We set up optical sorters for grain, nuts and plastic flake at our group's sites, and today we find the settings by trial on the running machine.
We need a benchtop imaging hood that photographs a sample of the goods in several colour bands; our own automation workshop will build and service it.

1. Volume: 12 a year. A middle-priced instrument.
2. The sample lies on an A4 sheet on the bench, up to 50 mm high, and is slid in by hand from the front. All of it must be in one sharp picture.
3. Bands centred on 420, 470, 565, 610, 660, 730, 850 and 940 nm, as in our sorters. All eight pictures within 10 s.
4. It works in a lit room with nothing to close in front. Light even to ±15 % over the middle 200 × 150 mm, and no glare of the light source on flat glossy goods.
5. A sorter's own camera, up to 0.5 kg, with a 1/4-20 UNC thread and a lens that ends 62 mm below that thread, must be held above the hood and aimed by hand. It sees the sample through a clear opening of at least 40 mm, whose rim bears 50 N.
6. Either of two mounted filters, 50 mm across and 5 mm thick, can be put under that camera, or the opening shut.
7. Connections: 230 V mains, USB to a PC, and a BNC trigger for the sorter's camera. Safety to IEC 61010-1.
8. It stands on a bench 600 mm deep, takes at most 900 mm of its length, and is at most 1.1 m high without the sorter's camera.
9. At most 25 kg. One person must be able to drag it along the bench, pulling with up to 150 N.
10. It takes a 100 N knock at its highest point and 100 N down on the camera holder.
11. Dusty inspection rooms, up to 35 °C. The optics must stay clean, and service needs hand tools only.

---

**A4 and 50 mm set the height**

I start with the optics, because they fix the box. A 2/3 inch sensor is 8.8 × 6.6 mm. With a 16 mm lens, 297 mm fits on its long side from 16 × (297/8.8 + 1) = 556 mm upward. I take 600 mm, which shows about 320 × 240 mm. A 12 mm lens would need only 417 mm and give a lower hood, but its corner rays lean 25° instead of 19°. An interference filter shifts towards blue with angle: at 940 nm by about 12 nm at 19° and 21 nm at 25°, for an effective index of 2. A 40 nm wide filter has 20 nm on each side of its centre, so the short lens loses its band in the corners.

At f/4, with a blur of 0.0067 mm, the depth of field is 2 × 4 × 0.0067 × 600²/16² = 75 mm. For tall samples I could turn the focus ring by motor, but that changes the scale in the plane of focus. Instead the ring is locked on the bench, and the whole camera rises and falls by 25 mm each way.

The height now adds up. The camera's carriage ends at 678 mm, or 703 mm with the lift up. The lift's head plate starts at 710 mm, two roof stiffeners take 30 mm above it, and the roof is at 750 mm.

**Keeping the room out of the picture**

Eight LED colours alone could make the bands, but the bay is open, and room light would add to every picture. Each band therefore gets its own LED type and a matching band-pass filter. The eight 25 mm filters sit in a disc of 110 mm under the lens, on a radius of 40 mm; 5.4 mm of metal is left between pockets.

The disc's inertia is 2.1e-4 kg m². Reaching 180°/s in 0.05 s takes 0.013 N m. The NEMA 11 stepper with its 5.18:1 gearbox holds 0.06 × 5.18 × 0.9 = 0.28 N m, and I rate it at 0.12. The gearbox bearings carry the disc. Eight steps of 45° take 2 s plus ramps.

The lift is a ball guide with a NEMA 17 motor whose shaft is a Tr8 × 1.5 screw. At 0.05 N m and 30 % efficiency it pushes 2π × 0.3 × 0.05/0.0015 = 63 N, against about 13 N of camera and wheel. The lead angle is 3.8°, so the screw holds with the power off. The column stands beside the wheel, which keeps it out of the roof opening's view.

Dyed black anodising is bright in the near infrared. The parts round the filters are therefore painted with carbon black, and the bay is lined with felt spun with carbon black. A printed PA12 cover shields the wheel from dust and carries the lens baffle; at 12 a year a mould would never pay. A coated glass window of 50 × 3 mm is glued under the baffle's mouth, as through an open one dust would settle on the band filters.

Two lamps light the sample from left and right at about 45°. Their diffusers start 259 mm off the middle. With the camera at the top of its travel, a flat glossy sample mirrors points up to about 250 mm out at that height, so no lamp shows. Each lamp aims at the far side of the field, which evens the light. Only one band is lit at a time: two strings × 53 mA × 24 V = 2.5 W. A stock aluminium channel is heat sink enough.

**An opening for the sorter's camera**

The roof opening is 46 mm across. Under its collar runs a hand slide with a filter at each end and a blank middle that shuts the port. A hinged lid and loose filters would be simpler, but loose filters get lost and scratched.

The stand is a 21.9 mm steel post with a clamped sleeve, a square tube and a bar that slides in it by 25 mm each way. The shoe at its end tilts 45° each way. A gooseneck would cost less but sags and can't be set back to a position. A wing screw steadies the sleeve on the post, and a split clamp with a hand lever, welded under the sleeve, carries the load. A screw head in the back of the post stops the clamp, so that the lens stays 8 mm above the collar when the shoe is upright; moved up, the same screw carries the arm while it is swung.

The worst load is 100 N down with the arm at full reach, about 230 mm in front of the sleeve: 23 N m on a 20 × 20 × 2 tube, whose section modulus is 787 mm³, gives 29 MPa. At the post the same load gives 100 × 242 = 24 N m, or 23 MPa in the full bar; a 100 N knock on its top gives 100 × 187 = 18.7 N m at the foot. The roof is only 2 mm thick, so a 68 mm flange above it and a 160 × 66 mm plate below spread that moment.

**Two tiers of sheet**

At 12 a year the housing is laser-cut and bent 5052 sheet, 2 mm thick. I considered one tall shell, but everything would then have to be fitted through the bay or the rear. With two tiers, the upper one is filled on the bench and lowered onto a deck. The deck's skirt is the black band round the hood, and its opening of 560 × 280 mm passes the picture and the lamps' carriers. Flanges carry the load; cut edges stand 0.6 mm off the deck. Screw holes that meet across bends and welds are 6.5 mm for M5. A valance behind the arch shades the bay and ties the two front legs; its hem is about 224 mm above the bench, which leaves room for hands and a tray.

Dragging needs about 0.7 × 205 = 144 N on rubber feet, so the hood gets a steel grip at each front foot. Each stands on a 5 mm aluminium lug that turns up inside the wall to two studs. A 150 N sideways pull at the top of a grip puts 20 N m into the lug's 32 × 5 mm tongue: 150 MPa, about three quarters of yield.

**Leads, assembly and service**

The electrics sit on an upright tray behind the optics. The mains inlet has its own earthed bracket there, and the rear cover only has a window for it, so the cover carries no mains. Tray, supply, rear cover and both shells each have an earth wire. Four leads move with the camera. They are clamped on the wheel plate and on the tray, and only the loop between the clips flexes. An 80 mm fan high in the rear cover blows air in through a washable mat and on through low vents in the tray; the offset traps room light. Turned round, it would draw the room's dust over the optics. The mat's guard is held by a collar in its frame and pulls off by hand.

The lower shell is welded, coated and lined, and the deck goes on. Port, post, camera unit and tray go into the upper shell, which is then lowered; the valance goes in under the deck, and the same screws hold both. The lamps go in through the bay and are screwed on from outside the side walls; they must come out again before the tiers are parted. Rear cover, front panel and arm come last. Every screwed joint undoes with hand tools.

**Check against the brief**

- A4, 50 mm high: the field is met, at 320 × 240 mm on the bench and 307 × 230 mm at the top of a 50 mm sample with the lift up. Sharpness over the full height is to be tested.
- Eight bands in 10 s: the wheel needs under 3 s, which leaves about 0.9 s a picture. Exposure is to be tested.
- Light: no glare by geometry, but with under 10 mm to spare at the diffuser's edge, so to be tested. Evenness is estimated at ±8 % visible and ±11 % infrared, to be tested, as is the room light that passes the filters.
- Sorter's camera: 46 mm opening, met, though the slide has no position without a filter; the buyer must be asked whether one is needed, and that stays open. The wing screws should hold 20 N against about 10 N of arm and camera, to be tested. The wheel's baffle starts 57 mm behind the opening's axis and limits a wide view to the rear, so the sample has to be moved forward for it.
- Rim, 50 N: an 80 mm strip of roof spans 108 mm from front wall to stiffener. The 32 mm left beside the port's hole see 63 MPa against a yield of 193 MPa, even without the port base's help. Met.
- Filters and shut position: met, with pockets of 50.2 × 5.5 mm for the 50 × 5 mm filters, and 70 mm of blank middle over the 46 mm opening.
- Mains, USB and BNC: met. IEC 61010-1: to be tested.
- Size: 772 mm wide over the lugs, 511 mm deep with the arm over the roof, about 950 mm high with the arm raised. Met, with 89 mm of bench left for plugs.
- Mass: about 20.9 kg. Met.
- Dragging: 144 N against 150 N on an assumed friction, to be tested. Above 150/205 = 0.73 the feet must get a harder, more slippery face. The lugs hold by calculation; the single M6 screw under each grip is to be tested.
- Knocks: the stresses in arm and post are low. Those in the 2 mm roof round the post's flange aren't shown, and must be worked out before release. The arm's weld to the thin sleeve and the single M6 screw under the post are to be tested. The post's wing screw is meant for 20 N, so alone it would let the arm slide down to its stop screw under 100 N. The split clamp under the sleeve carries that load: 30 N on its lever at 40 mm draws the M6 screw to 1.2/(0.2 × 0.006) = 1000 N, and even at a friction of 0.1 that holds 2 × 0.1 × 1000 = 200 N against 110 N with arm and camera. A steady push of 100 N is missed: at the top of the post, 205 × 318/942 = 69 N tips the hood sideways, and an estimated 42 N tips it backward. It must be moved by its grips. It must also be held down to the bench at front and rear, by fastenings that release by hand for dragging and are worked out for 100 N at 950 mm from any side. The bench then needs fixing points, which the buyer has to agree to.
- Dust: missed in part. The slide's filters face up and lie open on the roof beside the port, both of them when it is shut, so they gather dust and need wiping before use. A bent sheet cover on the roof at each side of the port, reaching 155 mm from its axis, must close over them, with a rod from the slide led out through one of them for the hand; the slide is then left shut when no camera is used. The rest is to be tested. The window keeps dust from below out of the wheel's cover, and the fan fills the upper tier with filtered air. With the fan off, dust can still rise through the deck's opening, so the window and the upper tier need wiping. The window's reflections, the cooling behind the mat and the draught that blows down on light flake are to be tested. 35 °C is to be tested.
- Hand tools: met. Cost: not costed; parts and workshop hours must be priced to show whether it is a middle-priced instrument.

**Next**

The model that follows doesn't have the hold-downs to the bench yet: no release without them. Nor does it have the covers over the filter slide: no hood goes to an inspection room without them, or before its window and filtered fan are tested.

design.py (build123d, millimetres) builds the pieces and their assembly, and ends with product, the parts list, where each made piece names the folder of its shop programs. Its other words: bodies: what moves as one, the first standing still; joins: how the copies of a body hold; joints: a tree, each at 0 in the pose drawn; holds_by: the pair that keeps a setting, or hand, or load; stops: copies that meet at the end of a range; couples: gears, screws, belts and cables; followers: pushed along until they touch; cables: drawn only; order: each copy with the way it comes from, and how far; show: about six seconds of the product at work; carries: the load of its use; yearly: how many are made in a year; spec: the ratings, loads, sizes and flows of such a product; drives: what moves each axis; tools: tool points with their payload; unit: two parts of one bought reducer or screw. Part 1 of 4:

FILE: design.py
"""Benchtop multispectral imaging hood. X to the right, Y to the rear, Z up from the desk."""

import math

from build123d import *


# Body
WIDTH, DEPTH, HEIGHT, ROOF_DEPTH = 650, 500, 750, 350
LEAN = math.atan2(DEPTH - ROOF_DEPTH, HEIGHT)
SHEET, RADIUS = 2, 2  # wall and inside bend radius
BEND = SHEET + RADIUS
EDGE_BREAK = 0.3  # on all cut edges of the housing: its blanks are brushed before bending, the panel is chamfered
LIP, RELIEF = 24, 1  # inward flanges and corner relief
LAP = 24  # the rear walls wrap round the sides: 20 of flat, with the spot welds in its middle
LIP_SHORT = 12  # flanges stop short of the front corners, where the punch needs room
SEAM = 0.6  # cut edges stand off the deck, so that only the flanges bear
SIDE_X, REAR_Y, CEILING_Z = WIDTH / 2, DEPTH - SHEET, HEIGHT - SHEET
TIER_Z, BAND_HIGH, BAND_PLAY, COVER_PLAY = 331, 30, 1, 0.8
ARCH_WIDE, ARCH_SPRING, ARCH_R = 520, 254, 60  # heights on the front run up its slope
DECK_OPENING, DECK_OPENING_Y = (560, 280), 260  # the lamp carriers hang through it
FOOT_D, FOOT_HIGH, FOOT_YS, FELT, SILL_YS = 16, 2, (44, 475), 2, (40, 492)
LIP_HOLE = 14  # screws stand this far inside the outer face
LIP_X = SIDE_X - LIP_HOLE
TIER_SIDE_YS, TIER_CORNER_Y, TIER_FRONT_XS, TIER_FRONT_Y, TIER_REAR_XS = (112, 280), 460, (-265, 0, 265), 82, (-150, 150)
COVER_SIDE_ZS, COVER_TOP_XS = (365, 535, 705), (-110, 110)
LOCATOR_AT, LOCATOR_NOTCH = (479, 384), 6.5  # y, z: the cover's laps slide onto a screw head in each side wall
VALANCE_HEM, VALANCE_BEHIND = 232, SHEET
VALANCE_WIDE, VALANCE_LIP_WIDE, VALANCE_RETURN = 596, 560, 14
LEG_STUD_XS, LEG_STUD_S = (220, 286), 321  # behind the band, they tie the legs to the valance
BAY_LABEL, BAY_LABEL_AT, BAY_BUTTON_AT = (76, 22), (62, 260), (15, 260)
STIFFENER, STIFFENER_LONG, STIFFENER_YS = (30, 15, 3), 630, (260, 385)
STIFFENER_HOLE = 9  # from the web to the holes in the lower flange
CLEAR = {3: 3.4, 4: 4.5, 5: 5.5, 6: 6.6}
LOOSE = {4: 5.5, 5: 6.5}  # screw holes that meet across bends and welds
STUD_HOLE = 5
PITCH = {3: 0.5, 4: 0.7, 5: 0.8, 6: 1, 6.35: 1.27}
CLINCH = {3: (4.2, 6.3, 1.5), 4: (5.4, 7.9, 2), 5: (6.4, 8.7, 2)}  # shank, body, height

# Grips at the front feet
LUG_WIDE, LUG_THICK, LUG_REACH, LUG_Y, LUG_Z = 32, 5, 45, 62, 6
LUG_BEND, LUG_TOP, LUG_STUD_ZS, LUG_PLAY = 7, 185, (42, 172), 0.5  # the lug turns up inside the wall
GRIP_D, GRIP_LONG, PLUG_HIGH = 25, 131, 4
GRIP_BORE, GRIP_BORE_DEEP, GRIP_THREAD, LUG_SINK = 20, 95, 14, 13.5

# Front panel
PANEL, PANEL_R, PANEL_THICK, PANEL_AT = (380, 170), 50, 3, (-55, 590)
PANEL_SCREWS = [(x, y) for y in (-50, 50) for x in (-154, 0, 154)]
CUT_OUT, CUT_OUT_R = (350, 78), 10
LEGEND, LEGEND_AT, LEGEND_THICK = (156, 15), (-70, 8), 0.5
PILOTS = [(x, 29) for x in (-135, -71, -7)]
ROCKER_AT, BUTTON_AT, KNOB_AT, TOGGLES = (-137, -18), (-71, -25), (-44, -21), [(-71, -8), (-21, -19)]
ROCKER_HOLE, BUSH_D, BUTTON_BUSH_D, PILOT_D = (13, 19.4), 6, 10, 5
PANEL_BOARD, PANEL_BOARD_AT, PANEL_BOARD_BEHIND = (156, 70), (-72, 0), 16
PANEL_SOCKET_AT, BAY_SOCKET_AT = (36, 5), (-62, 5)  # on the board
NOTE, NOTE_AT, TAG, TAGS = (44, 38), (-39, 48), (35, 22), [(-104, -26, -12), (-55, -63, -58), (-104, 11, -40)]
PAPER, BOARD = 0.3, 1.6

# Roof port and its filter slide
PORT_Y, PORT_D, BLOCK, BLOCK_R, BASE_THICK, BRIDGE_HIGH = 218, 46, (80, 76), 2, 6, 21
PORT_SCREWS, BRIDGE_THREAD = [(x, y) for x in (-30, 30) for y in (-33.5, 33.5)], 11
COLLAR_D, COLLAR_HIGH = 56, 18
COLLAR_SEAT, COLLAR_SPIGOT, COLLAR_PLAY = 52, 4, 0.1  # bonded
INDEX_ANGLE, INDEX, INDEX_LONG = 237, (3, 0.8), 14
INDEX_X = COLLAR_D / 2 - INDEX[1] + INDEX[0] / 2
SLIDE, SLIDE_R, SLIDE_PLAY, SLIDE_STEP = (180, 58, 16), 3, 0.3, 60
SLIDE_FILTER, SLIDE_POCKET = (50, 5), (50.2, 5.5)  # 50 mm mounted filters
STOP_D, STOP_Z, STOP_GROOVE, DETENT_Z, DETENT_DEEP, BALL_D = 4, 4.5, (4.4, 2.5), 11.5, 1.2, 2.5
SLIDE_Z = HEIGHT + BASE_THICK

# Camera stand
POST_Y, POST_D, POST_TOP = 460, 22, 935
POST_PLAY, POST_SPIGOT, POST_THREADS, CAP_SINK = 0.1, (12, 6), (12, 18), 11.3
FLANGE_D, FLANGE_THICK, CAP_D, CAP_HIGH = 68, 5, 25, 7
BACKING = (160, 66)  # spreads the post's moment under the roof
POST_LONG = POST_TOP - HEIGHT - FLANGE_THICK
# A screw head in the back of the post catches the clamp under the sleeve. In its lowest hole it keeps a lens that ends 62 under the tripod screw 8 above the collar;
# moved up, it carries the arm while that is swung
POST_DROP, POST_STOP_PITCH, POST_STOP_HOLES, POST_STOP_HEAD, POST_STOP_SEAT, POST_STOP_THREAD = 62, 20, 4, 7, (8, 0.8), 10
SLEEVE, SLEEVE_Z, SLEEVE_LONG, CLAMP_Z = 25, 857, 68, 873
POST_CLAMP, POST_CLAMP_SLIT, POST_CLAMP_X, LEVER_LONG = (14, 26, 24, 14), 2, 18, 20  # outer radius, reach, width and height; its screw's place
ARM, ARM_WALL, ARM_LONG, ARM_Z, ARM_CLAMP_Y = 20, 2, 112, 908, 377
BOSS_D, BOSS_LONG, WING_LONG = 12, 7, 16
INNER, INNER_Y, INNER_CHAMFER = 15.2, 255, 1.5  # passes a tube to EN 10305-5 at its least bore, 15.4 with corners of R2
SEAM_RELIEF, REACH_STOP_Y, REACH_GROOVE = (5, 0.8), 363, (6, 4.5)  # the groove is 1 clear of its screw, and the arm seats after 0.4
INNER_LONG, INNER_THREAD, REACH, KEYWAY = 165, 12, 25, (60, 6.4, 2)
HEAD, HEAD_PIVOT, HEAD_SCREW_Z, HEAD_CORNERS = (26, 40, 12), 10, 19, (2, 4)
HEAD_WEB, HEAD_RECESS, SHOULDER, KEEPER_RECESS = 5.3, 13, (6, 6), (10.5, 2)
TILT, TILT_PIN_R, TILT_PIN_ANGLE, TILT_GROOVE, PIN, PIN_HOLE, PIN_DEEP = 45, 7.5, 135, (3, 3), (2.5, 12), 2.48, 11
HEAD_SLIT, PINCH_X, PINCH_NOTCH, PINCH_THREAD = 1, 9, (6.5, 4), 13.5  # the tilt's clamp, on the far side and reached from below
TRIPOD, TRIPOD_LONG, TRIPOD_NECK = 6.35, 10, 4.6  # 1/4-20 UNC tripod thread, ISO 1222

# Camera and filter wheel
CAMERA_Y, WHEEL_R = 300, 40
WHEEL_Y = CAMERA_Y + WHEEL_R
CAMERA, CAMERA_Z, CAMERA_HOLES, C_MOUNT = 40, 622, 20, (25.4, 0.794)  # C-mount, 1-32 UN
LENS_D, LENS_NOSE, LENS_LONG, MOUNT_LONG, LENS_LOCK_R = 33.5, 30, 36, 6, 21
PLATE, PLATE_THICK, PLATE_Z, PLATE_R, PLATE_SCREW_Y, PLATE_THREAD = 124, 8, 584, 10, 26, 11
MOTOR, MOTOR_LONG, GEARBOX_LONG, MOTOR_PCD, MOTOR_PILOT, SHAFT_D, SHAFT_LONG = 28, 32, 30, 22, 16, 6, 20  # NEMA 11 with its planetary gearbox
DISC_D, DISC_THICK, DISC_Z, HUB_D, HUB_HIGH, HUB_VENT, SET_SCREW_Z = 110, 6, 570, 14, 7, 4, 10
BANDS, FILTER, FILTER_CLEAR, RETAINER_THICK, RETAINER_SCREW_R, MAGNET_R = 8, (25, 3.5), 22, 1, 24, 50
HALL, HALL_NOSE, HALL_HOLES, MAGNET = (19, 8, 8), (8, 14), 19, (5, 3)
MOTOR_SEAT, LENS_HOLE, FILTER_POCKET = MOTOR_PILOT + 0.2, LENS_NOSE + 1, (FILTER[0] + 0.2, FILTER[1] + 0.1)
HALL_SEAT, MAGNET_POCKET = HALL_NOSE[0] + 0.5, (MAGNET[0] + 0.1, MAGNET[1] + 0.1)
CASE, CASE_DEEP, CASE_WALL, CASE_SCREWS, CASE_BOSS, HOOD, WINDOW = 120, 20, 2, 104, 17, (34, 50, 24), (50, 3)
PEG, PEGS = (3, 4), [(-46, 55), (55, -46)]  # they let the cover seat one way only

# Camera lift, beside the wheel and out of the roof port's view
CAMERA_TRAVEL, OVERRUN, SEAT_DEEP, SEAT_PLAY, REBATE = 25, 2, 1, 0.1, 2
LIFT_ENDS = (-CAMERA_TRAVEL - OVERRUN, CAMERA_TRAVEL)  # the home switch trips before the upper stop; the lower one lies beyond the working stroke
RAIL, RAIL_Z, RAIL_PITCH, RAIL_BORE = (12, 100, 8), 635, 25, (6, 4.5)  # MGN12
GUIDE, GUIDE_TOP, GUIDE_HOLES, GUIDE_THREAD = (27, 45.4, 10), 13, 20, 3.5  # MGN12H
CARRIAGE, CARRIAGE_Z, CARRIAGE_R, CAMERA_BOSS, CAMERA_BORE, PLATE_BORE = (92, 98, 10), 580, 2, (36, 32), (6.5, 35), (8, 4.5)
BRACKET, BRACKET_R, BRACKET_SCREW_X, BRACKET_THREAD, LIFT_STOP_X, LIFT_STOP_HEAD, STOP_SPACER = (36, 136, 12), 0.5, 10, 12, -10.5, 7, 5
BRACKET_HEAD, BRACKET_HEAD_AT, BRACKET_HEAD_R = (100, 146, 8), (68, 331), 4
BRACKET_BOLT_XS, BRACKET_PIN_XS, BRACKET_PIN_PROUD, BRACKET_PIN_HOLE = (76, 110), (28, 100), 5, 2.6
LIFT_MOTOR, LIFT_MOTOR_LONG, LIFT_MOTOR_HOLES, LIFT_PILOT = 42.3, 25, 31, 22  # NEMA 17
LEAD_X, LEAD_D, LEAD, LEAD_LONG, LIFT_HOME_Y = 42, 8, 1.5, 96, 356  # Tr8 x 1.5, ISO 2904
NUT_BODY, NUT_FLANGE, NUT_HOLES, NUT_BORE = (10.2, 11.5), (22, 3.5), 16, 10.8

# Lamps, under the deck and behind the legs
# They light the middle of the bay at 45 degrees. The diffusers stand 259 and more off the middle, and a glossy sample mirrors 255 at most into the lens.
LAMP_Y, LAMP_LONG, LAMP_X, LAMP_Z = 265, 236, 298, 278
LAMP_TILT = 60  # from straight down: each lamp aims at the far side of the field, which evens the light
SINK = (80, 20, 2)  # stock channel
LAMP_SCREW_XS, LAMP_ROW, DIFFUSER_THICK, DIFFUSER_HOLE, DIFFUSER_WASHER = (-100, 0, 100), 21, 2, 4, (3.2, 7, 0.5)
LAMP_BOARD, LAMP_BOARD_X, LAMP_SOCKET_X = (240, 32), 10, 114  # the board's rear end, with its socket, stands out of the channel
LAMP_BOARD_SCREWS = [x - LAMP_BOARD_X for x in LAMP_SCREW_XS]
CARRIER_ZS = (350, 410)
CARRIER_SCREWS = [(157, 399), (214, 367), (371, 367)]  # y, z on the left wall
TRAY_WALL_SCREWS = [(399, 399), (399, 422), (399, 668)]

# Electrics
TRAY_Y, TRAY_WIDE, TRAY_ZS, TRAY_LIP = 412, 592, (335, 742), 14
ANGLE_LONG, ANGLE_REACH, TRAY_SCREW_X, TRAY_SCREW_PITCH = 360, 48, 286, 300
ANGLE_Z = (TRAY_WALL_SCREWS[0][1] + TRAY_WALL_SCREWS[-1][1]) / 2
VENT, VENT_PITCH, VENT_COUNT, VENT_Z = (6, 60), 12, 24, 385
GROMMET, BIG_GROMMET = (15, 19, 11), (20, 23, 15)  # hole, flange, bore; an XH plug is 9.6 across, end first
LOOM_AT, LIFT_LEAD_AT, PANEL_LEAD_AT, BAY_LEAD_AT = (-130, 640), (-45, 680), (-175, 590), (-65, 105)
LAMP_LEADS = [(side * x, z) for side in (-1, 1) for x, z in ((226, 362), (183, 388))]
LOOM_CLIP, LOOM_CLIP_WIDE, LOOM_CLIP_REACH, LOOM_CLIP_FOOT = (8.6, 13), 9, 12, 1.6  # bore and outside; the four moving leads are 9 across
LOOM_CLIP_Z, LOOP_Z = 565, 490  # the clip on the tray, and the bottom of the loop that hangs from it
CONTROLLER, CONTROLLER_AT, CONTROLLER_HOLES, STANDOFF = (170, 120), (-40, 530), (160, 110), 8
LAMP_SOCKETS = [(u, -53) for u in (57, 19, -57, -19)]
SOCKETS = {"power": (-76, 12), **{name: (u, 53) for name, u in (
    ("fan", -66), ("motor", -46), ("lift", -18), ("lift home", 0), ("home", 13), ("trigger", 26), ("port trigger", 38), ("panel", 58))}}
USB_AT, PLUG_TOP, POWER_PITCH = (85, 16), 12, 3.96
PORT_PITCH, PORT_SOCKET, PORT_PLUG_HIGH = 2, (4.5, 6), 8  # JST PH: the lead to the outside socket fits only the current-limited output
SUPPLY, SUPPLY_AT, SUPPLY_HOLES, TERMINAL_PITCH = (97, 129, 30), (165, 625), 78, 9.5
SUPPLY_PLATE, SUPPLY_PLATE_SCREWS = (130, 110), [(-57, 0), (57, 0)]
FAN, FAN_THICK, FAN_HOLES, FAN_AT = 80, 25, 71.5, (50, 665)
MAT_FRAME, MAT_GUARD = (86, 2), (86, 9)  # outside the rear cover, under the fan's screws
INLET_AT, INLET_HOLE, INLET_SCREWS, INLET_WINDOW = (209, 510), (28, 48), 40, (56, 62)  # IEC 60320 C14
INLET_BRACKET, INLET_FOOT, INLET_FOOT_SCREWS = (90, 84, 82), 21, (116, 60)
DATA_ATS, DATA_HOLE, DATA_SCREWS = [(x, 600) for x in (-275, -195, -235)], 24, [(-9.5, 12), (9.5, -12)]  # D-size sockets: camera, processor, trigger
CLIP_YS, CLIP_Z, CLIP_SLOPES, CLIP_EYE = (200, 330), 520, (400, 490), 5.5
LEAD_CLIPS = [(side * 135, z) for side in (-1, 1) for z in (449, 428)]
EARTH_AT, COVER_EARTH_AT, SHELL_EARTH_AT, DECK_EARTH_AT = (240, 436), (278, 520), (LIP_X, 437), (262, DEPTH - LIP_HOLE)
TERMINAL_THICK, EARTH_NUT_HIGH = 0.8, 4.7

X, Y, Z = Vector(1, 0, 0), Vector(0, 1, 0), Vector(0, 0, 1)
FRONT = Vector(0, -math.cos(LEAN), math.sin(LEAN))
UP_SLOPE = Vector(0, math.sin(LEAN), math.cos(LEAN))
ON_BASE = (Align.CENTER, Align.CENTER, Align.MIN)
HANGING = (Align.CENTER, Align.CENTER, Align.MAX)


# ---------------------------------------------------------------- places

def at(point, up, across=None):
    return Plane(Vector(point), x_dir=across, z_dir=up).location


def front(x, z, behind=0):
    """The point at height z that lies so far behind the sloping front."""
    return Vector(x, z * math.tan(LEAN) + behind / math.cos(LEAN), z)


def slope(x, s, proud=0):
    """A place on the front, s up its slope."""
    return at(X * x + UP_SLOPE * s + FRONT * proud, FRONT, X)


def rear(x, z, y):
    """A place on an upright sheet, seen from behind."""
    return at((x, y, z), Y, -X)


def grid(wide, high=None):
    return [(x * wide / 2, y * (high or wide) / 2) for x in (-1, 1) for y in (-1, 1)]


def polar(r, degrees):
    return r * math.cos(math.radians(degrees)), r * math.sin(math.radians(degrees))


def lamp_place(side):
    """The back of a lamp's channel, which lies along Y."""
    down, inward = polar(1, LAMP_TILT)
    return at((side * LAMP_X, LAMP_Y, LAMP_Z), (-side * inward, 0, -down), Y)


def hall_screws(x, y):
    return [(x, y + side * HALL_HOLES / 2) for side in (-1, 1)]


def flange_holes(xs):
    """Places under a stiffener's lower flange."""
    return [at((x, STIFFENER[0] / 2, STIFFENER_HOLE), Y) for x in xs]


def point(place, x=0, y=0, z=0):
    return (place * Pos(x, y, z)).position


def way(place, x=0, y=0, z=1):
    return point(place, x, y, z) - point(place)


FLIP = Rot(180, 0, 0)
ON_PANEL = slope(*PANEL_AT, PANEL_THICK)
ON_PANEL_BOARD = ON_PANEL * Pos(*PANEL_BOARD_AT, -PANEL_BOARD_BEHIND) * Rot(0, 180, 0)
ON_CONTROLLER = rear(*CONTROLLER_AT, TRAY_Y + STANDOFF)
ON_SUPPLY_PLATE = rear(*SUPPLY_AT, TRAY_Y + SHEET)
ON_SUPPLY = ON_SUPPLY_PLATE * Pos(0, 0, SHEET)
ON_INLET_BRACKET = rear(*INLET_AT, TRAY_Y + SHEET)
ON_INLET = ON_INLET_BRACKET * Pos(0, 0, INLET_BRACKET[2])
ON_WHEEL = Pos(0, WHEEL_Y, DISC_Z)
ON_HEAD = at((0, INNER_Y, ARM_Z), -Y, X)
LAMP_PLACES = [lamp_place(side) for side in (-1, 1)]
LED_PLACES = [lamp_place(side) * Pos(LAMP_BOARD_X, side * row, SINK[2]) for side in (-1, 1) for row in (-LAMP_ROW, LAMP_ROW)]  # visible above, infrared below
CARRIER_PLACES = [Pos(0, LAMP_Y, 0) * Rot(0, 0, turn) for turn in (0, 180)]
ANGLE_PLACES = [Pos(0, TRAY_Y, ANGLE_Z) * Rot(0, turn, 0) for turn in (0, 180)]
TIER_SIDES = [(x, y) for x in (-LIP_X, LIP_X) for y in TIER_SIDE_YS]
TIER_CORNERS = [(x, TIER_CORNER_Y) for x in (-LIP_X, LIP_X)]
TIER_FRONTS = [(x, TIER_FRONT_Y) for x in TIER_FRONT_XS]
TIER_REARS = [(x, DEPTH - LIP_HOLE) for x in TIER_REAR_XS]
COVER_SIDES = [(x, z) for x in (-LIP_X, LIP_X) for z in COVER_SIDE_ZS]
COVER_TOPS = [(x, HEIGHT - LIP_HOLE) for x in COVER_TOP_XS]
TRAY_SCREWS = [(x, ANGLE_Z + z) for x, z in grid(2 * TRAY_SCREW_X, TRAY_SCREW_PITCH)]
WALL_SCREWS = [at((-SIDE_X, y, z), -X) for y, z in CARRIER_SCREWS] + [at((SIDE_X, 2 * LAMP_Y - y, z), X) for y, z in CARRIER_SCREWS]
WALL_SCREWS += [at((-SIDE_X, y, z), -X) for y, z in TRAY_WALL_SCREWS] + [at((SIDE_X, y, 2 * ANGLE_Z - z), X) for y, z in TRAY_WALL_SCREWS]
LOCATORS = [at((side * SIDE_X, *LOCATOR_AT), X * side) for side in (-1, 1)]
CLIP_PLACES = [at((SHEET - SIDE_X, y, CLIP_Z), X, Y) for y in CLIP_YS] + [slope(BAY_LEAD_AT[0], s, -SHEET) * Rot(180, 0, -90) for s in CLIP_SLOPES]
CLIP_PLACES += [rear(*p, TRAY_Y + SHEET) for p in LEAD_CLIPS]
LEG_STUDS = [slope(side * x, LEG_STUD_S) * FLIP for side in (-1, 1) for x in LEG_STUD_XS]
LUG_STUDS = [at((side * SIDE_X, LUG_Y, z), -X * side) for side in (-1, 1) for z in LUG_STUD_ZS]
ON_PLATE_CLIP = at((-PLATE / 2, -PLATE_SCREW_Y, PLATE_THICK / 2), -X, -Z)
LOOM_CLIPS = [Pos(0, WHEEL_Y, PLATE_Z) * ON_PLATE_CLIP, at((LOOM_AT[0] - LOOM_CLIP_REACH, TRAY_Y, LOOM_CLIP_Z), -Y, -Z)]
POST_STOPS = [at((0, (POST_D - POST_PLAY) / 2 - POST_STOP_SEAT[1], SLEEVE_Z - POST_CLAMP[3] - POST_DROP - POST_STOP_HEAD / 2 - HEIGHT - FLANGE_THICK + k * POST_STOP_PITCH), Y) for k in range(POST_STOP_HOLES)]
TILT_PIN_AT = polar(TILT_PIN_R, TILT_PIN_ANGLE)
PINCH_SEAT = at((PINCH_X, PINCH_NOTCH[1] - HEAD_PIVOT, HEAD[2] / 2), -Y, X)
FILTER_SEATS = [polar(WHEEL_R, 360 * k / BANDS) for k in range(BANDS)]
RETAINER_SCREWS = [polar(RETAINER_SCREW_R, 180 / BANDS + 90 * k) for k in range(4)]
MAGNET_AT = polar(MAGNET_R, 180 + 180 / BANDS)
MOTOR_SCREWS = [polar(MOTOR_PCD / 2, 45 + 90 * k) for k in range(4)]
SINK_BOARD_SCREWS = [(x, row) for row in (-LAMP_ROW, LAMP_ROW) for x in LAMP_SCREW_XS]
DIFFUSER_SCREWS = [(x, 0) for x in LAMP_SCREW_XS]
CHANNEL = (SLIDE[1] + SLIDE_PLAY, SLIDE[2] + SLIDE_PLAY)
PLATE_TOP = PLATE_Z + PLATE_THICK
HUB_SEAT_Z = PLATE_TOP - SHAFT_LONG - DISC_Z  # the shaft's end bears here, which sets the wheel's running gap
STIFFENER_Z = CEILING_Z - STIFFENER[0] / 2
BRACKET_HEAD_Z = CEILING_Z - STIFFENER[0] - BRACKET_HEAD[2]
CARRIAGE_X = PLATE / 2 - REBATE + CARRIAGE[2]
BRACKET_X = CARRIAGE_X + GUIDE_TOP - 2 * SEAT_DEEP
ON_CARRIAGE = at((CARRIAGE_X, WHEEL_Y, CARRIAGE_Z), X, Y)
ON_BRACKET = at((BRACKET_X, WHEEL_Y, BRACKET_HEAD_Z + REBATE), -X, -Y)
ON_RAIL = at((BRACKET_X + SEAT_DEEP, WHEEL_Y, RAIL_Z), -X, -Y)
# On the carriage
BOSS_AT, BOSS_DEEP = (-WHEEL_R, CAMERA_Z + CAMERA / 2 - CARRIAGE_Z), CARRIAGE_X - CAMERA / 2
CARRIAGE_AT = (BOSS_AT[0] + (CARRIAGE[0] - CAMERA_BOSS[0]) / 2, CARRIAGE[1] / 2)
CAMERA_SCREWS = [(BOSS_AT[0] + x, BOSS_AT[1] + y) for x, y in grid(CAMERA_HOLES)]
GUIDE_SCREWS = [(x, RAIL_Z - CARRIAGE_Z + y) for x, y in grid(GUIDE_HOLES)]
PLATE_SCREWS = [(side * PLATE_SCREW_Y, PLATE_Z + PLATE_THICK / 2 - CARRIAGE_Z) for side in (-1, 1)]
NUT_SEAT = at((BOSS_AT[0], BOSS_AT[1] + CAMERA_BOSS[1] / 2, LEAD_X - CARRIAGE_X), Y, Z)
NUT_SCREWS = [(side * NUT_HOLES / 2, 0) for side in (-1, 1)]
MAGNET_SEAT = at((LIFT_HOME_Y - WHEEL_Y, CARRIAGE[1], -CARRIAGE[2] / 2), Y)
# On the bracket
RAIL_HOLES = [(0, (k - 1.5) * RAIL_PITCH) for k in range(4)]
RAIL_SCREWS = [(x, RAIL_Z - BRACKET_HEAD_Z - REBATE + y) for x, y in RAIL_HOLES]
LIFT_STOPS = [(LIFT_STOP_X, RAIL_Z - BRACKET_HEAD_Z - REBATE + end + math.copysign(GUIDE[1] + LIFT_STOP_HEAD, end) / 2) for end in LIFT_ENDS]
BRACKET_ENDS = [at((side * BRACKET_SCREW_X, 0, -BRACKET[2] / 2), Y) for side in (-1, 1)]
# On the bracket's head
BRACKET_BOLTS = [(x, y + STIFFENER_HOLE) for y in STIFFENER_YS for x in BRACKET_BOLT_XS]
BRACKET_PINS = [(x, STIFFENER_YS[0] + STIFFENER_HOLE) for x in BRACKET_PIN_XS]
BRACKET_SCREWS = [(BRACKET_X + BRACKET[2] / 2, WHEEL_Y + side * BRACKET_SCREW_X) for side in (-1, 1)]
LIFT_MOTOR_SCREWS = [(LEAD_X + x, CAMERA_Y + y) for x, y in grid(LIFT_MOTOR_HOLES)]
LIFT_HOME_AT, WHEEL_HOME_AT = (CARRIAGE_X - CARRIAGE[2] / 2, LIFT_HOME_Y), (-MAGNET_R, 0)


# ---------------------------------------------------------------- features

def outline(*corners):
    return Face(Wire.make_polygon([Vector(c) for c in corners]))


def wall(out, *corners):
    """A flat wall that faces out. Its corners are given on the bends' centre lines."""
    extrude(outline(*(Vector(c) + out * RADIUS for c in corners)), SHEET, dir=out)


def fold(start, end, out, new):
    """The bend about start-end between a wall that faces out and one that faces new."""
    start, end = Vector(start), Vector(end)
    edge = outline(start + out * RADIUS, end + out * RADIUS, end + out * BEND, start + out * BEND)
    revolve(edge, Axis(start, out.cross(new)), out.get_angle(new))


def lip(start, end, out, new, wide=LIP - BEND, mitres=(0, 0)):
    """An edge flange, relieved at both ends."""
    along = (Vector(end) - Vector(start)).normalized()
    start, end = Vector(start) + along * RELIEF, Vector(end) - along * RELIEF
    reach = out.cross(new).normalized().cross(new) * wide
    fold(start, end, out, new)
    wall(new, start, end, end + reach - along * wide * mitres[1], start + reach + along * wide * mitres[0])


def pierce(d, places):
    with Locations(*places):
        Hole(d / 2, SHEET + 0.5)


def turned(*profile):
    """A solid of revolution about Z from (radius, z) corners."""
    revolve(outline(*((r, 0, z) for r, z in profile)), Axis.Z)


def tap_sizes(d, deep):
    """Core diameter and drilled depth of a blind tapped hole."""
    return round(d - PITCH[d], 1), deep + 3 * PITCH[d]


def blind(d, deep, mouth=None):
    """A drilled hole down from the current locations, wider at its mouth (diameter, depth) if given."""
    top = [(mouth[0] / 2, 0), (mouth[0] / 2, -mouth[1]), (d / 2, -mouth[1])] if mouth else [(d / 2, 0)]
    profile = [(0, 0), *top, (d / 2, -deep), (0, -deep - d / 2 / math.tan(math.radians(59)))]
    add(Solid.revolve(outline(*((r, 0, z) for r, z in profile)), 360, Axis.Z), mode=Mode.SUBTRACT)


def tapped(d, deep):
    blind(*tap_sizes(d, deep), mouth=(d, deep))


def recess(d, deep):
    Cylinder(d / 2, deep, align=HANGING, mode=Mode.SUBTRACT)


def slab(wide, high, thick, r=0, holes=(), d=0):
    with BuildPart() as piece:
        with BuildSketch():
            RectangleRounded(wide, high, r) if r else Rectangle(wide, high)
            if holes:
                with Locations(*holes):
                    Circle(d / 2, mode=Mode.SUBTRACT)
        extrude(amount=thick)
    return piece.part


# ---------------------------------------------------------------- lower tier

def make_lower_left():
    x, z0, z1 = BEND - SIDE_X, FOOT_HIGH + BEND, TIER_Z - SHEET - BEND
    toe, knee, y1 = front(x, FOOT_HIGH, BEND), front(x, z1, BEND), DEPTH - BEND
    jamb, crown = -ARCH_WIDE / 2, ARCH_R - ARCH_WIDE / 2
    hem, top, y0 = toe.dot(UP_SLOPE), knee.dot(UP_SLOPE), toe.Y + LIP_SHORT
    with BuildPart() as piece:
        wall(-X, toe, (x, y0, FOOT_HIGH), (x, y0, z0), (x, y1, z0), (x, y1, z1), knee)
        lip((x, y0 + RELIEF, z0), (x, y1, z0), -X, -Z, mitres=(1, 0))
        lip(knee, (x, y1, z1), -X, Z)
        fold(toe, knee, -X, FRONT)
        with BuildSketch(Plane(slope(0, 0))):  # the leg, with its half of the arch
            with BuildLine():
                Polyline((jamb, ARCH_SPRING), (jamb, hem), (x, hem), (x, top), (crown, top), (crown, ARCH_SPRING + ARCH_R))
                RadiusArc((crown, ARCH_SPRING + ARCH_R), (jamb, ARCH_SPRING), -ARCH_R)
            make_face()
        extrude(amount=SHEET, dir=-FRONT)
        with Locations((x, LUG_Y, 0)):  # the lug's window runs right through the bend
            Box(BEND, LUG_WIDE + 2 * LUG_PLAY, LUG_Z + LUG_THICK + LUG_BEND + LUG_PLAY, align=(Align.MAX, Align.CENTER, Align.MIN), mode=Mode.SUBTRACT)
        pierce(STUD_HOLE, LEG_STUDS[:2] + LUG_STUDS[:2])
        pierce(LOOSE[5], [Pos(-LIP_X, y, TIER_Z - SHEET) for y in TIER_SIDE_YS])
        pierce(CLINCH[5][0], [Pos(-LIP_X, TIER_CORNER_Y, TIER_Z - SHEET)])
    return piece.part


def make_lower_right():
    left = make_lower_left()
    with BuildPart() as piece:
        mirror(left, about=Plane.YZ)
    return piece.part


def make_lower_back():
    x, y, z1 = SIDE_X - RADIUS, DEPTH - BEND, TIER_Z - SHEET - BEND
    with BuildPart() as piece:
        wall(Y, (-x, y, FOOT_HIGH), (x, y, FOOT_HIGH), (x, y, z1), (-x, y, z1))
        lip((LIP - SIDE_X, y, z1), (SIDE_X - LIP, y, z1), Y, Z)
        for side in (-1, 1):
            lip((side * x, y, FOOT_HIGH), (side * x, y, TIER_Z - BAND_HIGH), Y, X * side, LAP - BEND)
        pierce(LOOSE[5], [Pos(*p, TIER_Z - SHEET) for p in TIER_REARS])
        pierce(STUD_HOLE, [Pos(*DECK_EARTH_AT, TIER_Z - SHEET)])  # the lower shell's earth stud, which stands up through the deck
    return piece.part


def make_side_lining():
    z0, z1, y1 = FOOT_HIGH + BEND, TIER_Z - SHEET - BEND, DEPTH - BEND
    y0, step = LUG_Y + LUG_WIDE / 2 + FELT, LUG_TOP + FELT  # cut back round the lug
    with BuildPart() as piece:
        with BuildSketch(Plane.YZ):
            Polygon((y0, z0), (y1, z0), (y1, z1), (front(0, z1, BEND).Y, z1), (front(0, step, BEND).Y, step), (y0, step), align=None)
        extrude(amount=FELT / 2, both=True)
    return piece.part


def make_rear_lining():
    return slab(WIDTH - 2 * SHEET, TIER_Z - SHEET - BEND - FOOT_HIGH, FELT)


def make_sill_lining():
    return slab(LIP - BEND, SILL_YS[1] - SILL_YS[0], FELT)


def make_lug():
    """The tongue carries the grip; the strap takes its moment to two studs in the wall."""
    x, z = LUG_REACH + SHEET - LUG_BEND, LUG_THICK + LUG_BEND
    with BuildPart() as piece:
        with BuildSketch():
            Circle(LUG_WIDE / 2)
            Rectangle(x, LUG_WIDE, align=(Align.MIN, Align.CENTER))
        extrude(amount=LUG_THICK)
        revolve(piece.faces().sort_by(Axis.X)[-1], Axis((x, 0, z), -Y), 90)
        extrude(piece.faces().sort_by(Axis.Z)[-1], LUG_TOP - LUG_Z - z)
        with Locations(*(at((x, 0, stud - LUG_Z), X) for stud in LUG_STUD_ZS)):
            Hole(CLEAR[5] / 2)
        with Locations(FLIP):
            CounterSinkHole(CLEAR[6] / 2, LUG_SINK / 2, counter_sink_angle=90)
    return piece.part


def make_grip():
    r = GRIP_D / 2
    with BuildPart() as piece:
        turned((0, 0), (r - 0.5, 0), (r, 0.5), (r, GRIP_LONG - 0.5), (r - 0.5, GRIP_LONG), (0, GRIP_LONG))
        with Locations((0, 0, GRIP_LONG)):
            blind(GRIP_BORE, GRIP_BORE_DEEP)
        with Locations(FLIP):
            tapped(6, GRIP_THREAD)
    return piece.part


def make_band():
    """The deck between the tiers; its skirt is the black band."""
    out, gap = BAND_PLAY + SHEET, 0.2
    x, y1, z, hem = SIDE_X + out - BEND, DEPTH + out - BEND, TIER_Z - BEND, TIER_Z - BAND_HIGH
    nose = lambda x, z, more=0: front(x, z, BEND - out - more)
    end, neck = x - RELIEF, z - 1.5
    with BuildPart() as piece:
        wall(Z, nose(-x, z), nose(x, z), (x, y1, z), (-x, y1, z))
        for side in (-1, 1):  # the side skirts close the corners
            a, b = nose(side * x, z) + Y * RELIEF, Vector(side * x, y1 - RELIEF, z)
            fold(a, b, Z, X * side)
            wall(X * side, a, b, (b.X, b.Y, neck), (b.X, y1 + BEND, neck), (b.X, y1 + BEND, hem), nose(a.X, hem, BEND), nose(a.X, neck, BEND), (a.X, a.Y, neck))
        for new, place, low in ((FRONT, nose, hem - RADIUS * math.sin(LEAN)), (Y, lambda x, z: Vector(x, y1, z), hem)):
            fold(place(-end, z), place(end, z), Z, new)
            half = [(end, z), (end, neck), (x + RADIUS - gap, neck), (x + RADIUS - gap, low)]
            wall(new, *(place(u, v) for u, v in half), *(place(-u, v) for u, v in half[::-1]))
        with BuildSketch(Plane.XY.offset(TIER_Z)):
            with Locations((0, DECK_OPENING_Y)):
                RectangleRounded(*DECK_OPENING, 20)
        extrude(amount=-SHEET, mode=Mode.SUBTRACT)
        pierce(LOOSE[5], [Pos(*p, TIER_Z) for p in [*TIER_SIDES, *TIER_FRONTS, *TIER_CORNERS, DECK_EARTH_AT]])
        pierce(CLINCH[5][0], [Pos(*p, TIER_Z) for p in TIER_REARS])
        pierce(GROMMET[0], [Pos(*BAY_LEAD_AT, TIER_Z)])
    return piece.part


def make_valance():
    """Shades the bay, and is the cross beam between the two legs."""
    x, end, behind = VALANCE_WIDE / 2, VALANCE_LIP_WIDE / 2 + RELIEF, VALANCE_BEHIND + BEND
    top, hem = lambda x: front(x, TIER_Z - SHEET - BEND, behind), lambda x: point(slope(x, VALANCE_HEM + BEND, -behind))
    with BuildPart() as piece:
        wall(FRONT, hem(-x), hem(x), top(x), top(-x))
        lip(top(-end), top(end), FRONT, Z)
        lip(hem(-end), hem(end), FRONT, -UP_SLOPE, VALANCE_RETURN - BEND)  # a round edge over the wrists
        pierce(LOOSE[5], [Pos(*p, TIER_Z - SHEET) for p in TIER_FRONTS] + [stud * Pos(0, 0, VALANCE_BEHIND) for stud in LEG_STUDS])
        pierce(BUTTON_BUSH_D + 0.2, [slope(*BAY_BUTTON_AT, -VALANCE_BEHIND)])
    return piece.part


def make_bay_label():
    return slab(*BAY_LABEL, LEGEND_THICK)


# ---------------------------------------------------------------- upper tier

def make_upper_shell():
    x, y1, z0, hem = SIDE_X - BEND, REAR_Y - BEND, TIER_Z + BEND, TIER_Z + SEAM
    sill, brow = lambda x, z=hem: front(x, z, BEND), lambda x: front(x, HEIGHT - BEND * math.sin(LEAN), BEND)
    x0, y0 = x - LIP_SHORT, sill(x).Y + LIP_SHORT
    with BuildPart() as piece:
        wall(FRONT, sill(-x), sill(-x0), sill(-x0, z0), sill(x0, z0), sill(x0), sill(x), brow(x), brow(-x))
        lip(sill(RELIEF - x0, z0), sill(x0 - RELIEF, z0), FRONT, -Z, mitres=(1, 1))
        for side in (-1, 1):
            u = side * x
            fold(sill(u), brow(u), FRONT, X * side)
            wall(X * side, sill(u), (u, y0, hem), (u, y0, z0), (u, y1, z0), (u, y1, HEIGHT), front(u, HEIGHT, BEND))
            lip((u, y0 + RELIEF, z0), (u, y1, z0), X * side, -Z, mitres=(1, 0))
            lip((u, y1, z0), (u, y1, HEIGHT), X * side, Y)
        with BuildSketch(Plane(slope(*PANEL_AT))):
            RectangleRounded(*CUT_OUT, CUT_OUT_R)
        extrude(amount=-SHEET, mode=Mode.SUBTRACT)
        pierce(CLINCH[4][0], [slope(*PANEL_AT) * Pos(p) for p in PANEL_SCREWS] + [rear(*p, REAR_Y) for p in COVER_SIDES])
        pierce(CLINCH[5][0], [Pos(*p, TIER_Z) for p in TIER_SIDES + TIER_FRONTS])
        pierce(LOOSE[5], [Pos(*p, TIER_Z) for p in TIER_CORNERS])
        pierce(STUD_HOLE, [Pos(*SHELL_EARTH_AT, TIER_Z)])
        pierce(CLEAR[3], WALL_SCREWS)
        pierce(CLINCH[3][0], LOCATORS)
    return piece.part


def make_roof():
    x, y1, z = SIDE_X - SHEET - BEND, REAR_Y - BEND, HEIGHT - BEND
    brow = lambda x: front(x, z, SHEET + BEND)
    with BuildPart() as piece:
        wall(Z, brow(-x), brow(x), (x, y1, z), (-x, y1, z))
        lip(brow(-x), brow(x), Z, FRONT)
        lip((LIP - SIDE_X, y1, z), (SIDE_X - LIP, y1, z), Z, Y)
        for side in (-1, 1):
            lip(brow(side * x), (side * x, y1 - 8, z), Z, X * side)
        pierce(PORT_D + 2, [Pos(0, PORT_Y, HEIGHT)])
        pierce(CLEAR[4], [Pos(x, PORT_Y + y, HEIGHT) for x, y in PORT_SCREWS])
        pierce(POST_SPIGOT[0] + 0.3, [Pos(0, POST_Y, HEIGHT)])
        pierce(CLINCH[4][0], [rear(*p, REAR_Y) for p in COVER_TOPS])
    return piece.part


def make_stiffener():
    high, deep, thick = STIFFENER
    with BuildPart() as piece:
        with BuildSketch(Plane.YZ):
            Rectangle(high, deep, align=(Align.CENTER, Align.MIN))
            with Locations((0, thick)):
                Rectangle(high - 2 * thick, deep, align=(Align.CENTER, Align.MIN), mode=Mode.SUBTRACT)
        extrude(amount=STIFFENER_LONG / 2, both=True)
        for d, xs in ((CLINCH[4][0], BRACKET_BOLT_XS), (BRACKET_PIN_HOLE, BRACKET_PIN_XS)):
            with Locations(*flange_holes(xs)):
                recess(d, thick)
    return piece.part


def make_rear_cover():
    """It carries no mains: the inlet stays on the tray, behind a window."""
    x, y, z0 = SIDE_X + COVER_PLAY - RADIUS, DEPTH - BEND, TIER_Z + SEAM
    with BuildPart() as piece:
        wall(Y, (-x, y, z0), (x, y, z0), (x, y, HEIGHT), (-x, y, HEIGHT))
        for side in (-1, 1):
            lip((side * x, y, z0 - RELIEF), (side * x, y, HEIGHT + RELIEF), Y, X * side, LAP - BEND)
        with BuildSketch(Plane(rear(*FAN_AT, DEPTH))):  # fan grille
            for row in range(-4, 5):
                long = round(math.sqrt((FAN / 2 - 2) ** 2 - (8 * row) ** 2)) - 1.5
                with Locations(*((side * (long / 2 + 1.5), 8 * row) for side in (-1, 1))):
                    SlotOverall(long, 5.5)
        extrude(amount=-SHEET, mode=Mode.SUBTRACT)
        with BuildSketch(Plane(rear(*INLET_AT, DEPTH))):
            RectangleRounded(*INLET_WINDOW, 6)
        extrude(amount=-SHEET, mode=Mode.SUBTRACT)
        with BuildSketch(Plane.YZ):
            with Locations((LOCATOR_AT[0] - LAP / 2, LOCATOR_AT[1])):
                SlotCenterToCenter(LAP, LOCATOR_NOTCH)
        extrude(amount=WIDTH, both=True, mode=Mode.SUBTRACT)
        pierce(LOOSE[4], [rear(*p, DEPTH) for p in COVER_SIDES + COVER_TOPS])
        pierce(CLEAR[4], [rear(*FAN_AT, DEPTH) * Pos(p) for p in grid(FAN_HOLES)])
        pierce(DATA_HOLE, [rear(*p, DEPTH) for p in DATA_ATS])
        pierce(CLEAR[3], data_screws())
        pierce(STUD_HOLE, [rear(*COVER_EARTH_AT, DEPTH)])
    return piece.part


def inlet_screws(z):
    return [Pos(side * INLET_SCREWS / 2, 0, z) for side in (-1, 1)]


def data_screws():
    return [rear(*p, DEPTH) * Pos(s) for p in DATA_ATS for s in DATA_SCREWS]


def make_panel():
    with BuildPart() as piece:
        with BuildSketch():
            RectangleRounded(*PANEL, PANEL_R)
            for d, places in ((CLEAR[4], PANEL_SCREWS), (PILOT_D + 0.2, PILOTS), (BUSH_D + 0.2, [KNOB_AT, *TOGGLES]), (BUTTON_BUSH_D + 0.2, [BUTTON_AT])):
                with Locations(*places):
                    Circle(d / 2, mode=Mode.SUBTRACT)
            with Locations(ROCKER_AT):
                Rectangle(*ROCKER_HOLE, mode=Mode.SUBTRACT)
        extrude(amount=-PANEL_THICK)
    return piece.part


def make_legend_strip():
    return slab(*LEGEND, LEGEND_THICK)


def make_panel_board():
    return slab(*PANEL_BOARD, BOARD, 2)


# ---------------------------------------------------------------- roof port

def make_port_base():
    with BuildPart() as piece:
        with BuildSketch():
            RectangleRounded(*BLOCK, BLOCK_R)
            Circle(PORT_D / 2, mode=Mode.SUBTRACT)
        extrude(amount=BASE_THICK)
        with Locations(*PORT_SCREWS):
            Hole(CLEAR[4] / 2)
    return piece.part


def make_port_bridge():
    with BuildPart() as piece:
        with BuildSketch():
            RectangleRounded(*BLOCK, BLOCK_R)
        extrude(amount=BRIDGE_HIGH)
        Box(BLOCK[0], *CHANNEL, align=ON_BASE, mode=Mode.SUBTRACT)
        Hole(COLLAR_SEAT / 2)
        with Locations(*(Pos(p) * FLIP for p in PORT_SCREWS)):
            tapped(4, BRIDGE_THREAD)
        with Locations(*(at((0, BLOCK[1] / 2, z), Y) for z in (STOP_Z, DETENT_Z))):
            recess(STOP_D, (BLOCK[1] - CHANNEL[0]) / 2)
    return piece.part


def make_collar():
    r, seat, bore = COLLAR_D / 2, (COLLAR_SEAT - COLLAR_PLAY) / 2, PORT_D / 2
    with BuildPart() as piece:
        turned((bore, -COLLAR_SPIGOT), (seat - 0.4, -COLLAR_SPIGOT), (seat, 0.4 - COLLAR_SPIGOT), (seat, 0), (r, 0), (r, COLLAR_HIGH - 0.5),
               (r - 0.5, COLLAR_HIGH), (bore + 0.5, COLLAR_HIGH), (bore, COLLAR_HIGH - 0.5))
        with Locations((INDEX_X, 0, COLLAR_HIGH)):  # index mark
            recess(INDEX[0], INDEX_LONG)
    return piece.part


def make_filter_slide():
    """A filter at each end; the blank middle shuts the port."""
    long, wide, thick = SLIDE
    with BuildPart() as piece:
        with BuildSketch():
            RectangleRounded(long, wide, SLIDE_R)
        extrude(amount=thick)
        with Locations(*((x, 0, thick) for x in (-SLIDE_STEP, SLIDE_STEP))):
            CounterBoreHole(PORT_D / 2, SLIDE_POCKET[0] / 2, SLIDE_POCKET[1])
        with BuildSketch(Plane(at((0, wide / 2, STOP_Z), Y, X))):
            SlotOverall(2 * SLIDE_STEP + STOP_D, STOP_GROOVE[0])
        extrude(amount=-STOP_GROOVE[1], mode=Mode.SUBTRACT)
        with Locations(*(at((x, wide / 2, DETENT_Z), Y) for x in (-SLIDE_STEP, 0, SLIDE_STEP))):
            Cone(0, DETENT_DEEP, DETENT_DEEP, align=HANGING, mode=Mode.SUBTRACT)
    return piece.part


# ---------------------------------------------------------------- camera stand

def make_post():
    r, long, (spigot, deep) = (POST_D - POST_PLAY) / 2, POST_LONG, POST_SPIGOT
    with BuildPart() as piece:
        turned((0, -deep), (spigot / 2 - 0.5, -deep), (spigot / 2, 0.5 - deep), (spigot / 2, 0), (r, 0), (r, long - 0.8), (r - 0.8, long), (0, long))
        with Locations((0, 0, long)):
            tapped(5, POST_THREADS[0])
        with Locations(Pos(0, 0, -deep) * FLIP):
            tapped(6, POST_THREADS[1])
        with Locations(*POST_STOPS):
            Cylinder(POST_STOP_SEAT[0] / 2, 2 * POST_STOP_SEAT[1], align=ON_BASE, mode=Mode.SUBTRACT)
            tapped(4, POST_STOP_THREAD)
    return piece.part


def make_post_flange():
    with BuildPart() as piece:
        Cylinder(FLANGE_D / 2, FLANGE_THICK, align=ON_BASE)
        Hole(POST_SPIGOT[0] / 2 + 0.15)
    return piece.part


def make_post_backing():
    return slab(*BACKING, FLANGE_THICK, 10, [(0, 0)], CLEAR[6])


def make_post_cap():
    r = CAP_D / 2
    with BuildPart() as piece:
        turned((0, 0), (r, 0), (r, CAP_HIGH - 1), (r - 1, CAP_HIGH), (0, CAP_HIGH))
        with Locations((0, 0, CAP_HIGH)):
            CounterSinkHole(CLEAR[5] / 2, CAP_SINK / 2, counter_sink_angle=90)
    return piece.part


def make_sleeve():
    with BuildPart() as piece:
        Box(SLEEVE, SLEEVE, SLEEVE_LONG, align=ON_BASE)
        Hole(POST_D / 2)
        with Locations(at((0, 0, CLAMP_Z - SLEEVE_Z), Y)):
            recess(CLEAR[6], SLEEVE)
    return piece.part


def make_post_clamp():
    """Welded under the sleeve, opposite its own slit. It carries the arm's load."""
    r, reach, wide, high = POST_CLAMP
    with BuildPart() as piece:
        with BuildSketch():
            Circle(r)
            Rectangle(reach, wide, align=(Align.MIN, Align.CENTER))
        extrude(amount=high)
        Hole(POST_D / 2)
        Box(reach, POST_CLAMP_SLIT, high, align=(Align.MIN, Align.CENTER, Align.MIN), mode=Mode.SUBTRACT)
        with Locations(at((POST_CLAMP_X, wide / 2, high / 2), Y)):
            recess(6, wide)
            recess(CLEAR[6], wide / 2)
    return piece.part


def make_arm_tube():
    """The tube's weld seam lies on top, opposite the wing screw."""
    with BuildPart() as piece:
        with BuildSketch(Plane.XZ):
            RectangleRounded(ARM, ARM, ARM_WALL)
            Rectangle(ARM - 2 * ARM_WALL, ARM - 2 * ARM_WALL, mode=Mode.SUBTRACT)
        extrude(amount=ARM_LONG)
        with Locations((0, ARM_CLAMP_Y - POST_Y + SLEEVE / 2, 0)):
            recess(CLEAR[6], ARM)
        with Locations(at((ARM / 2, REACH_STOP_Y - POST_Y + SLEEVE / 2, 0), X)):
            recess(4, ARM_WALL)
    return piece.part


def make_clamp_boss():
    r = BOSS_D / 2
    with BuildPart() as piece:
        turned((3, 0), (r, 0), (r, BOSS_LONG - 0.5), (r - 0.5, BOSS_LONG), (3, BOSS_LONG))
    return piece.part

def make_inner_arm():
    with BuildPart() as piece:
        Box(INNER, INNER_LONG, INNER, align=(Align.CENTER, Align.MIN, Align.CENTER))
        chamfer(piece.edges().filter_by(Axis.Y), INNER_CHAMFER)  # clears the tube's inside corners
        with Locations((0, INNER_LONG / 2, INNER / 2)):  # clears the tube's weld seam
            Box(SEAM_RELIEF[0], INNER_LONG, SEAM_RELIEF[1], align=HANGING, mode=Mode.SUBTRACT)
        with BuildSketch(Plane.XY.offset(-INNER / 2)):  # the wing screw's tip bears here, and leaves the sliding face unmarked
            with Locations((0, ARM_CLAMP_Y - INNER_Y)):
                SlotOverall(*KEYWAY[:2], rotation=90)
        extrude(amount=KEYWAY[2], mode=Mode.SUBTRACT)
        with BuildSketch(Plane.YZ.offset(INNER / 2)):  # a fixed screw runs here, and stops the arm at both ends
            with Locations((REACH_STOP_Y - INNER_Y, 0)):
                SlotOverall(2 * REACH + STOP_D, REACH_GROOVE[0])
        extrude(amount=-REACH_GROOVE[1], mode=Mode.SUBTRACT)
        end = at((0, 0, 0), -Y, X)
        with Locations(end):
            tapped(5, INNER_THREAD)
        with Locations(end * Pos(TILT_PIN_AT)):
            blind(PIN_HOLE, PIN_DEEP)
    return piece.part


def make_head():
    """The shoe for a sorter's own camera. It tilts about its origin, and is slit there, so that a screw from below locks it with the camera on."""
    wide, high, thick = HEAD
    with BuildPart() as piece:
        with BuildSketch() as face:
            with Locations((0, high / 2 - HEAD_PIVOT)):
                Rectangle(wide, high)
            fillet(face.vertices().group_by(Axis.Y)[-1], HEAD_CORNERS[0])
            fillet(face.vertices().group_by(Axis.Y)[0], HEAD_CORNERS[1])
        extrude(amount=thick)
        with Locations((0, 0, thick)):
            CounterBoreHole(SHOULDER[0] / 2, HEAD_RECESS / 2, thick - HEAD_WEB)
        with Locations(Pos(0, HEAD_SCREW_Z) * FLIP):
            CounterBoreHole(CLEAR[6] / 2, HEAD_RECESS / 2, thick - HEAD_WEB)
        with Locations((0, HEAD_SCREW_Z, thick)):
            recess(*KEEPER_RECESS)
        spare = tilt_groove_spare()
        with BuildSketch():
            SlotArc(Edge.make_circle(TILT_PIN_R, start_angle=TILT_PIN_ANGLE - TILT + spare, end_angle=TILT_PIN_ANGLE + TILT - spare), TILT_GROOVE[0])
        extrude(amount=TILT_GROOVE[1], mode=Mode.SUBTRACT)
        with BuildSketch(Plane(PINCH_SEAT)):  # an open notch for the pinch screw's head
            with Locations((wide / 2, 0)):
                SlotCenterToCenter(wide, PINCH_NOTCH[0])
        extrude(amount=PINCH_NOTCH[1], mode=Mode.SUBTRACT)
        with Locations(PINCH_SEAT):
            tapped(3, PINCH_THREAD)
            recess(CLEAR[3], HEAD_PIVOT - PINCH_NOTCH[1])
        Box(wide, HEAD_SLIT, thick, align=(Align.MIN, Align.CENTER, Align.MIN), mode=Mode.SUBTRACT)
    return piece.part


def tilt_groove_spare():
    """Degrees that the stop pin runs on past the centre of the groove's end."""
    return math.degrees((TILT_GROOVE[0] - PIN[0]) / 2 / TILT_PIN_R)


# ---------------------------------------------------------------- camera and filter wheel

def make_bracket_head():
    """It lies flat under both stiffeners, on two pins, and carries the lift's motor and the bracket."""
    wide, deep, thick = BRACKET_HEAD
    with BuildPart() as piece:
        with BuildSketch():
            with Locations(BRACKET_HEAD_AT):
                RectangleRounded(wide, deep, BRACKET_HEAD_R)
        extrude(amount=thick)
        with Locations((BRACKET_X + BRACKET[2] / 2, BRACKET_HEAD_AT[1])):
            Box(BRACKET[2] + SEAT_PLAY, deep, REBATE, align=ON_BASE, mode=Mode.SUBTRACT)
        for d, places in ((LIFT_PILOT + 0.2, [(LEAD_X, CAMERA_Y)]), (CLEAR[3], LIFT_MOTOR_SCREWS), (LOOSE[4], BRACKET_BOLTS), (PIN_HOLE, BRACKET_PINS),
                          (CLEAR[5], BRACKET_SCREWS), (HALL_SEAT, [LIFT_HOME_AT]), (3, hall_screws(*LIFT_HOME_AT))):
            with Locations(*places):
                Hole(d / 2)
    return piece.part


def make_camera_bracket():
    """The column of the lift. It hangs from its origin, with the rail's seat in its face."""
    wide, high, thick = BRACKET
    with BuildPart() as piece:
        with BuildSketch():
            with Locations((0, -high / 2)):
                RectangleRounded(wide, high, BRACKET_R)
        extrude(amount=-thick)
        Box(RAIL[0] + SEAT_PLAY, 2 * high, SEAT_DEEP, align=HANGING, mode=Mode.SUBTRACT)
        for d, places in ((3, RAIL_SCREWS), (4, LIFT_STOPS)):
            with Locations(*places):
                Hole(d / 2)
        with Locations(*BRACKET_ENDS):
            tapped(5, BRACKET_THREAD)
    return piece.part


def make_carriage():
    """The guide block's seat is in the face z = 0. The boss behind it carries the camera and the lead nut."""
    wide, high, thick = CARRIAGE
    with BuildPart() as piece:
        with BuildSketch():
            with Locations(CARRIAGE_AT):
                RectangleRounded(wide, high, CARRIAGE_R)
        extrude(amount=-thick)
        with Locations(BOSS_AT):
            Box(*CAMERA_BOSS, BOSS_DEEP, align=HANGING)
        Box(GUIDE[0] + SEAT_PLAY, 2 * high, SEAT_DEEP, align=HANGING, mode=Mode.SUBTRACT)
        with Locations((CARRIAGE_AT[0], 0, -thick)):
            Box(wide, 2 * (PLATE_TOP - CARRIAGE_Z), REBATE, align=ON_BASE, mode=Mode.SUBTRACT)
        with Locations(*GUIDE_SCREWS):
            Hole(CLEAR[3] / 2)
        with Locations(*CAMERA_SCREWS):
            CounterBoreHole(CLEAR[3] / 2, CAMERA_BORE[0] / 2, CAMERA_BORE[1])
        with Locations(*PLATE_SCREWS):
            CounterBoreHole(CLEAR[4] / 2, PLATE_BORE[0] / 2, PLATE_BORE[1])
        with Locations(NUT_SEAT):
            recess(NUT_BORE, CAMERA_BOSS[1])
            with Locations(*NUT_SCREWS):
                recess(CLEAR[3], CAMERA_BOSS[1])
        with Locations(MAGNET_SEAT):
            blind(*MAGNET_POCKET)
    return piece.part


def plate_ends():
    """Threads in the plate's edges: two for the carriage, one for the leads' clip."""
    return [*(at((PLATE / 2, side * PLATE_SCREW_Y, PLATE_THICK / 2), X) for side in (-1, 1)), ON_PLATE_CLIP]


def make_wheel_plate():
    with BuildPart() as piece:
        with BuildSketch():
            RectangleRounded(PLATE, PLATE, PLATE_R)
        extrude(amount=PLATE_THICK)
        for d, places in ((MOTOR_SEAT, [(0, 0)]), (LENS_HOLE, [(0, -WHEEL_R)]), (HALL_SEAT, [WHEEL_HOME_AT]), (CLEAR[3], MOTOR_SCREWS + PEGS),
                          (3, grid(CASE_SCREWS) + hall_screws(*WHEEL_HOME_AT))):
            with Locations(*places):
                Hole(d / 2)
        with Locations(*plate_ends()):
            tapped(4, PLATE_THREAD)
    return piece.part


def make_filter_disc():
    r, hub, top = DISC_D / 2, HUB_D / 2, DISC_THICK + HUB_HIGH
    with BuildPart() as piece:
        turned((HUB_VENT / 2, 0), (r - 0.3, 0), (r, 0.3), (r, DISC_THICK - 0.3), (r - 0.3, DISC_THICK), (hub, DISC_THICK), (hub, top - 0.3), (hub - 0.3, top),
               (SHAFT_D / 2 + 0.3, top), (SHAFT_D / 2, top - 0.3), (SHAFT_D / 2, HUB_SEAT_Z), (HUB_VENT / 2, HUB_SEAT_Z))
        with Locations(*((*p, DISC_THICK) for p in FILTER_SEATS)):
            CounterBoreHole(FILTER_CLEAR / 2, FILTER_POCKET[0] / 2, FILTER_POCKET[1])
        with Locations(*RETAINER_SCREWS):
            Hole(3 / 2)
        with Locations((*MAGNET_AT, DISC_THICK)):
            recess(*MAGNET_POCKET)
        with Locations(at((0, 0, SET_SCREW_Z), -X)):
            recess(3, HUB_D)
    return piece.part


def make_filter_retainer():
    with BuildPart() as piece:
        with BuildSketch():
            Circle(DISC_D / 2)
            Circle(HUB_D / 2 + 0.3, mode=Mode.SUBTRACT)
            for d, places in ((FILTER_CLEAR + 1, FILTER_SEATS), (CLEAR[3], RETAINER_SCREWS)):
                with Locations(*places):
                    Circle(d / 2, mode=Mode.SUBTRACT)
        extrude(amount=RETAINER_THICK)
    return piece.part
